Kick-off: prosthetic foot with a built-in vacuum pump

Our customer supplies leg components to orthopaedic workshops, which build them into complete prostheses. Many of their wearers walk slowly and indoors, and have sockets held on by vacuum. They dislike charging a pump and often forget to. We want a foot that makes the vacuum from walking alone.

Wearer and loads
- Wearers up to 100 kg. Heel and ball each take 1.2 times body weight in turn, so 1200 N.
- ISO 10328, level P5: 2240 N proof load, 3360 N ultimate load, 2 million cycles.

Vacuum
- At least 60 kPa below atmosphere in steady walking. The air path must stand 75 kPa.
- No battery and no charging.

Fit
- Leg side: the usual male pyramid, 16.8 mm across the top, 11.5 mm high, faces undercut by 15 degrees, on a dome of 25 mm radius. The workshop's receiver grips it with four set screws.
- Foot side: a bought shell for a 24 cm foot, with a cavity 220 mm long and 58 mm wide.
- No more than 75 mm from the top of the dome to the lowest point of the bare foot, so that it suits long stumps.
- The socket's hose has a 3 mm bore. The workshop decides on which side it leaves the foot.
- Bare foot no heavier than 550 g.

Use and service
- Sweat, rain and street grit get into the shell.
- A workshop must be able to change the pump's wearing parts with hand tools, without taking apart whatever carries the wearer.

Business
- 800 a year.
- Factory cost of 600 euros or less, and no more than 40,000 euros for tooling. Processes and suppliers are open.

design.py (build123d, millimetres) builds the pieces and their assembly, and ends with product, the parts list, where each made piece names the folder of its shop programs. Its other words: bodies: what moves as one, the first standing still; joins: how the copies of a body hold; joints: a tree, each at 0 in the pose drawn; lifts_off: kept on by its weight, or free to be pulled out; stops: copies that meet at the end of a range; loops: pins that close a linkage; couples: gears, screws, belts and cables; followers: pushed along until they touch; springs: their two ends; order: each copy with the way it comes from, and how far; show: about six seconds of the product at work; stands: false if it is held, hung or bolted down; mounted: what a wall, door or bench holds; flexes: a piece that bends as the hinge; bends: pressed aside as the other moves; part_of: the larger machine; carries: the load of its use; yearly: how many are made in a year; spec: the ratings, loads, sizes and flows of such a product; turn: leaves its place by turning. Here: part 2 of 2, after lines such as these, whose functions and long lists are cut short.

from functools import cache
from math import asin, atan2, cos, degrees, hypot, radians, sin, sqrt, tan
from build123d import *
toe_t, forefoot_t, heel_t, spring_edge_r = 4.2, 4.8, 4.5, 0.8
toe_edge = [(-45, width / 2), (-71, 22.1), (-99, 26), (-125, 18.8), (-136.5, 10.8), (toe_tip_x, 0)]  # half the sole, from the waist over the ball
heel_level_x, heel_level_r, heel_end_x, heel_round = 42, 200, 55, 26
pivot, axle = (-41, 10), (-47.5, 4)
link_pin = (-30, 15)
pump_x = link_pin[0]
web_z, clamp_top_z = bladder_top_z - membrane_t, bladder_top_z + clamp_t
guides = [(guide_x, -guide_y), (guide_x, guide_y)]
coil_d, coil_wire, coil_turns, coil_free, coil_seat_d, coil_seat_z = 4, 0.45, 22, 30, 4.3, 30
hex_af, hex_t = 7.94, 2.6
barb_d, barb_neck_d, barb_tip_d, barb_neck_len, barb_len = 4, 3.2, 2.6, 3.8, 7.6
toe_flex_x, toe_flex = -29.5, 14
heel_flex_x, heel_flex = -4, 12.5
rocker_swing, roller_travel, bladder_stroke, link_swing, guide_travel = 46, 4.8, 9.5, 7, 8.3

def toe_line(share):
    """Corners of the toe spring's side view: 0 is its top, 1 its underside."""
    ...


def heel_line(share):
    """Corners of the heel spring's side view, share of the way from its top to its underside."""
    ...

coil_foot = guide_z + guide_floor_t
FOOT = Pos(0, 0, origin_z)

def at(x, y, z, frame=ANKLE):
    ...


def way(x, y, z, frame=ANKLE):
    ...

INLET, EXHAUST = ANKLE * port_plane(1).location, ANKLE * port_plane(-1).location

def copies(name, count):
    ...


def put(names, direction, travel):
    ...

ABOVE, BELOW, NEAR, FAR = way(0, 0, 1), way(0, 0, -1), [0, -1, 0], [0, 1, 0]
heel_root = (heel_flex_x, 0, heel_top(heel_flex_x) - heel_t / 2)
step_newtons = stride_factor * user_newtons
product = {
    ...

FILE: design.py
    "bodies": {
        "ankle": ["Housing-1"],
        "forefoot": ["Toe spring-1", *copies("Spring screw", 2), *copies("Spring nut", 2)],
        "heel": ["Heel spring-1", "Heel wedge-1"],
        "rocker": ["Rocker-1", *copies("Pivot bushing", 2), "Roller axle-1", "Link pin-1"],
        "roller": ["Roller-1"],
        "link": ["Link-1", "Link bushing-1", "Bladder washer-1", "Bladder screw-1"],
        "near guide": ["Spring guide-1", "Return spring-1"],
        "far guide": ["Spring guide-2", "Return spring-2"],
    },
    "joins": [
        ["Heel wedge-1", "Heel spring-1", "glue"],
        *[[name, "Rocker-1", "press"] for name in (*copies("Pivot bushing", 2), "Roller axle-1", "Link pin-1")],
        ["Link bushing-1", "Link-1", "press"],
        # Permanent threadlocker: pyramid (120 N m), housing bolts (9 N m) and spring screws (4 N m)
        *[[name, "Housing-1", "glue"] for name in ("Pyramid-1", "Front bolt-1", *copies("Housing bolt", 2))],
        *[[screw, nut, "glue"] for screw, nut in zip(copies("Spring screw", 2), copies("Spring nut", 2))],
        # Removable threadlocker: pivot pin (1.5 N m) and bladder screw (0.6 N m)
        ["Pivot pin-1", "Housing-1", "glue"],
        ["Bladder screw-1", "Link-1", "glue"],
    ],
    "joints": [
        {"name": "toe flexure", "type": "hinge", "on": "ankle", "moves": "forefoot", "at": at(toe_flex_x, 0, -toe_t / 2), "axis": FAR, "range": [0, toe_flex], "flexes": "Toe spring-1"},
        {"name": "heel flexure", "type": "hinge", "on": "forefoot", "moves": "heel", "at": at(*heel_root, FOOT), "axis": NEAR, "range": [0, heel_flex], "flexes": "Heel spring-1"},
        # The roller turns freely on its axle and only rests on the toe spring; the bladder guides the link's head, which tilts a little
        {"name": "roller", "type": "turn-slide", "on": "forefoot", "moves": "roller", "at": at(axle[0], 0, axle[1]), "axis": way(-1, 0, 0), "about": FAR,
         "range": {"slide": [0, roller_travel], "turn": [-180, 180]}, "lifts_off": True},
        {"name": "rocker", "type": "hinge", "on": "ankle", "moves": "rocker", "at": at(pivot[0], 0, pivot[1]), "axis": FAR, "range": [0, rocker_swing]},
        {"name": "bladder", "type": "turn-slide", "on": "ankle", "moves": "link", "at": at(pump_x, 0, web_z), "axis": BELOW, "about": NEAR, "range": {"slide": [0, bladder_stroke], "turn": [0, link_swing]}},
        *[{"name": name, "type": "slide", "on": "ankle", "moves": name, "at": at(x, y, coil_foot), "axis": ABOVE, "range": [0, guide_travel]}
          for name, (x, y) in zip(("near guide", "far guide"), guides)],
    ],
    "stops": [
        {"joint": "toe flexure", "at": toe_flex, "between": ["Toe spring-1", "Housing-1"]},
        {"joint": "heel flexure", "at": heel_flex, "between": ["Heel wedge-1", "Anvil washer-1"]},
    ],
    "loops": [
        {"name": "roller axle", "between": ["rocker", "roller"], "at": at(axle[0], 0, axle[1]), "axis": FAR},
        {"name": "link pin", "between": ["rocker", "link"], "at": at(link_pin[0], 0, link_pin[1]), "axis": FAR},
    ],
    "bends": [["Bladder-1", "Bladder washer-1"], ["Heel wedge-1", "Anvil washer-1"], ["Heel wedge-1", "Front bolt-1"]],
    "followers": [
        {"joint": "near guide", "between": ["Spring guide-1", "Rocker-1"], "toward": -1},
        {"joint": "far guide", "between": ["Spring guide-2", "Rocker-1"], "toward": -1},
    ],
    "couples": [{"follows": "roller.turn", "drive": "roller.slide", "between": ["Roller-1", "Toe spring-1"], "friction": True}],
    "springs": [{"copy": copy, "from": ["ankle", at(x, y, coil_seat_z)], "to": [body, at(x, y, coil_foot)]}
                for copy, body, (x, y) in zip(copies("Return spring", 2), ("near guide", "far guide"), guides)],
    "order": [
        {"put": ["Housing-1"]},
        put("Pyramid shim-1", way(0, 0, 1, FOOT), 20),
        put("Pyramid-1", way(0, 0, 1, FOOT), 20),
        {"group": "link", "steps": [{"put": ["Link-1"]}, put("Link bushing-1", NEAR, 8)]},
        {"group": "lever", "steps": [
            {"put": ["Rocker-1"]},
            put("Pivot bushing-1", NEAR, 10),
            put("Pivot bushing-2", FAR, 10),
            put("Roller-1", way(-1, 0, -1), 15),
            put("Roller axle-1", NEAR, 22),
            put("@link", ABOVE, 15),
            put("Link pin-1", NEAR, 22),
        ]},
        # For service the lever leaves upward, past the toe spring: 8 mm toward the heel, tipped upright, and out through the pump's bore
        put("@lever", BELOW, 35),
        put("Pivot pin-1", NEAR, 40),
        put(copies("Bolt sleeve", 3), BELOW, 10),
        put("Toe spring-1", BELOW, 20),
        put(copies("Bolt washer", 2), BELOW, 10),
        put(copies("Housing bolt", 2), BELOW, 25),
        put("Anvil washer-1", BELOW, 10),
        put("Front bolt-1", BELOW, 25),
        {"group": "heel", "steps": [{"put": ["Heel spring-1"]}, put("Heel wedge-1", way(0, 0, 1, FOOT), 10)]},
        put("@heel", BELOW, 25),
        put(copies("Spring screw", 2), ABOVE, 35),
        put(copies("Spring nut", 2), BELOW, 10),
        put(copies("Spring guide", 2), ABOVE, 25),
        put(copies("Return spring", 2), ABOVE, 25),
        put("Bladder-1", ABOVE, 15),
        put("Bladder washer-1", ABOVE, 10),
        put("Bladder screw-1", ABOVE, 12),
        put("Cap-1", ABOVE, 20),
        put(copies("Pump screw", 4), ABOVE, 15),
        put("Check valve-1", way(0, 0, 1, INLET), 15),
        {"group": "inlet", "steps": [{"put": ["Hose connector-1"]}, put("Port seal-1", way(0, 0, -1, INLET), 12)]},
        put("@inlet", way(0, 0, 1, INLET), 10),
        {"group": "exhaust", "steps": [{"put": ["Exhaust vent-1"]}, put("Port seal-2", way(0, 0, -1, EXHAUST), 12), put("Check valve-2", way(0, 0, -1, EXHAUST), 6)]},
        put("@exhaust", way(0, 0, 1, EXHAUST), 12),
    ],
    "show": [
        {"move": {"heel flexure": heel_flex}, "seconds": 0.6}, {"move": {"heel flexure": 0}, "seconds": 0.6},
        {"move": {"toe flexure": toe_flex}, "seconds": 1}, {"move": {"toe flexure": 0}, "seconds": 0.8},
    ] * 2,
    "stands": False, "mounted": ["Pyramid-1"], "part_of": "leg prosthesis",
    # Walking, heel and ball take 1.2 times the wearer's weight in turn.
    "carries": [{"on": [spring], "newtons": step_newtons, "way": [0, 0, 1]} for spring in ("Toe spring-1", "Heel spring-1")],
    # Nothing is electric. Air runs from the socket's hose through barb, inlet valve, chamber and exhaust valve to the vent.
    "spec": {
        "grams": 440,
        "loads": [{"on": "Toe spring-1", "newtons": step_newtons, "way": [0, 0, 1], "at": at(toe_edge[2][0], 0, toe_line(1)[-2][1], FOOT)},
                  {"on": "Heel spring-1", "newtons": step_newtons, "way": [0, 0, 1], "at": at(heel_level_x, 0, heel_line(1)[2][1], FOOT)}],
        "flows": [{"of": "air", "bar": 0.75, "in": at(0, 0, hex_t + barb_len - 1, INLET), "out": at(0, 0, hex_t, EXHAUST), "bore": 1}],
    },
}
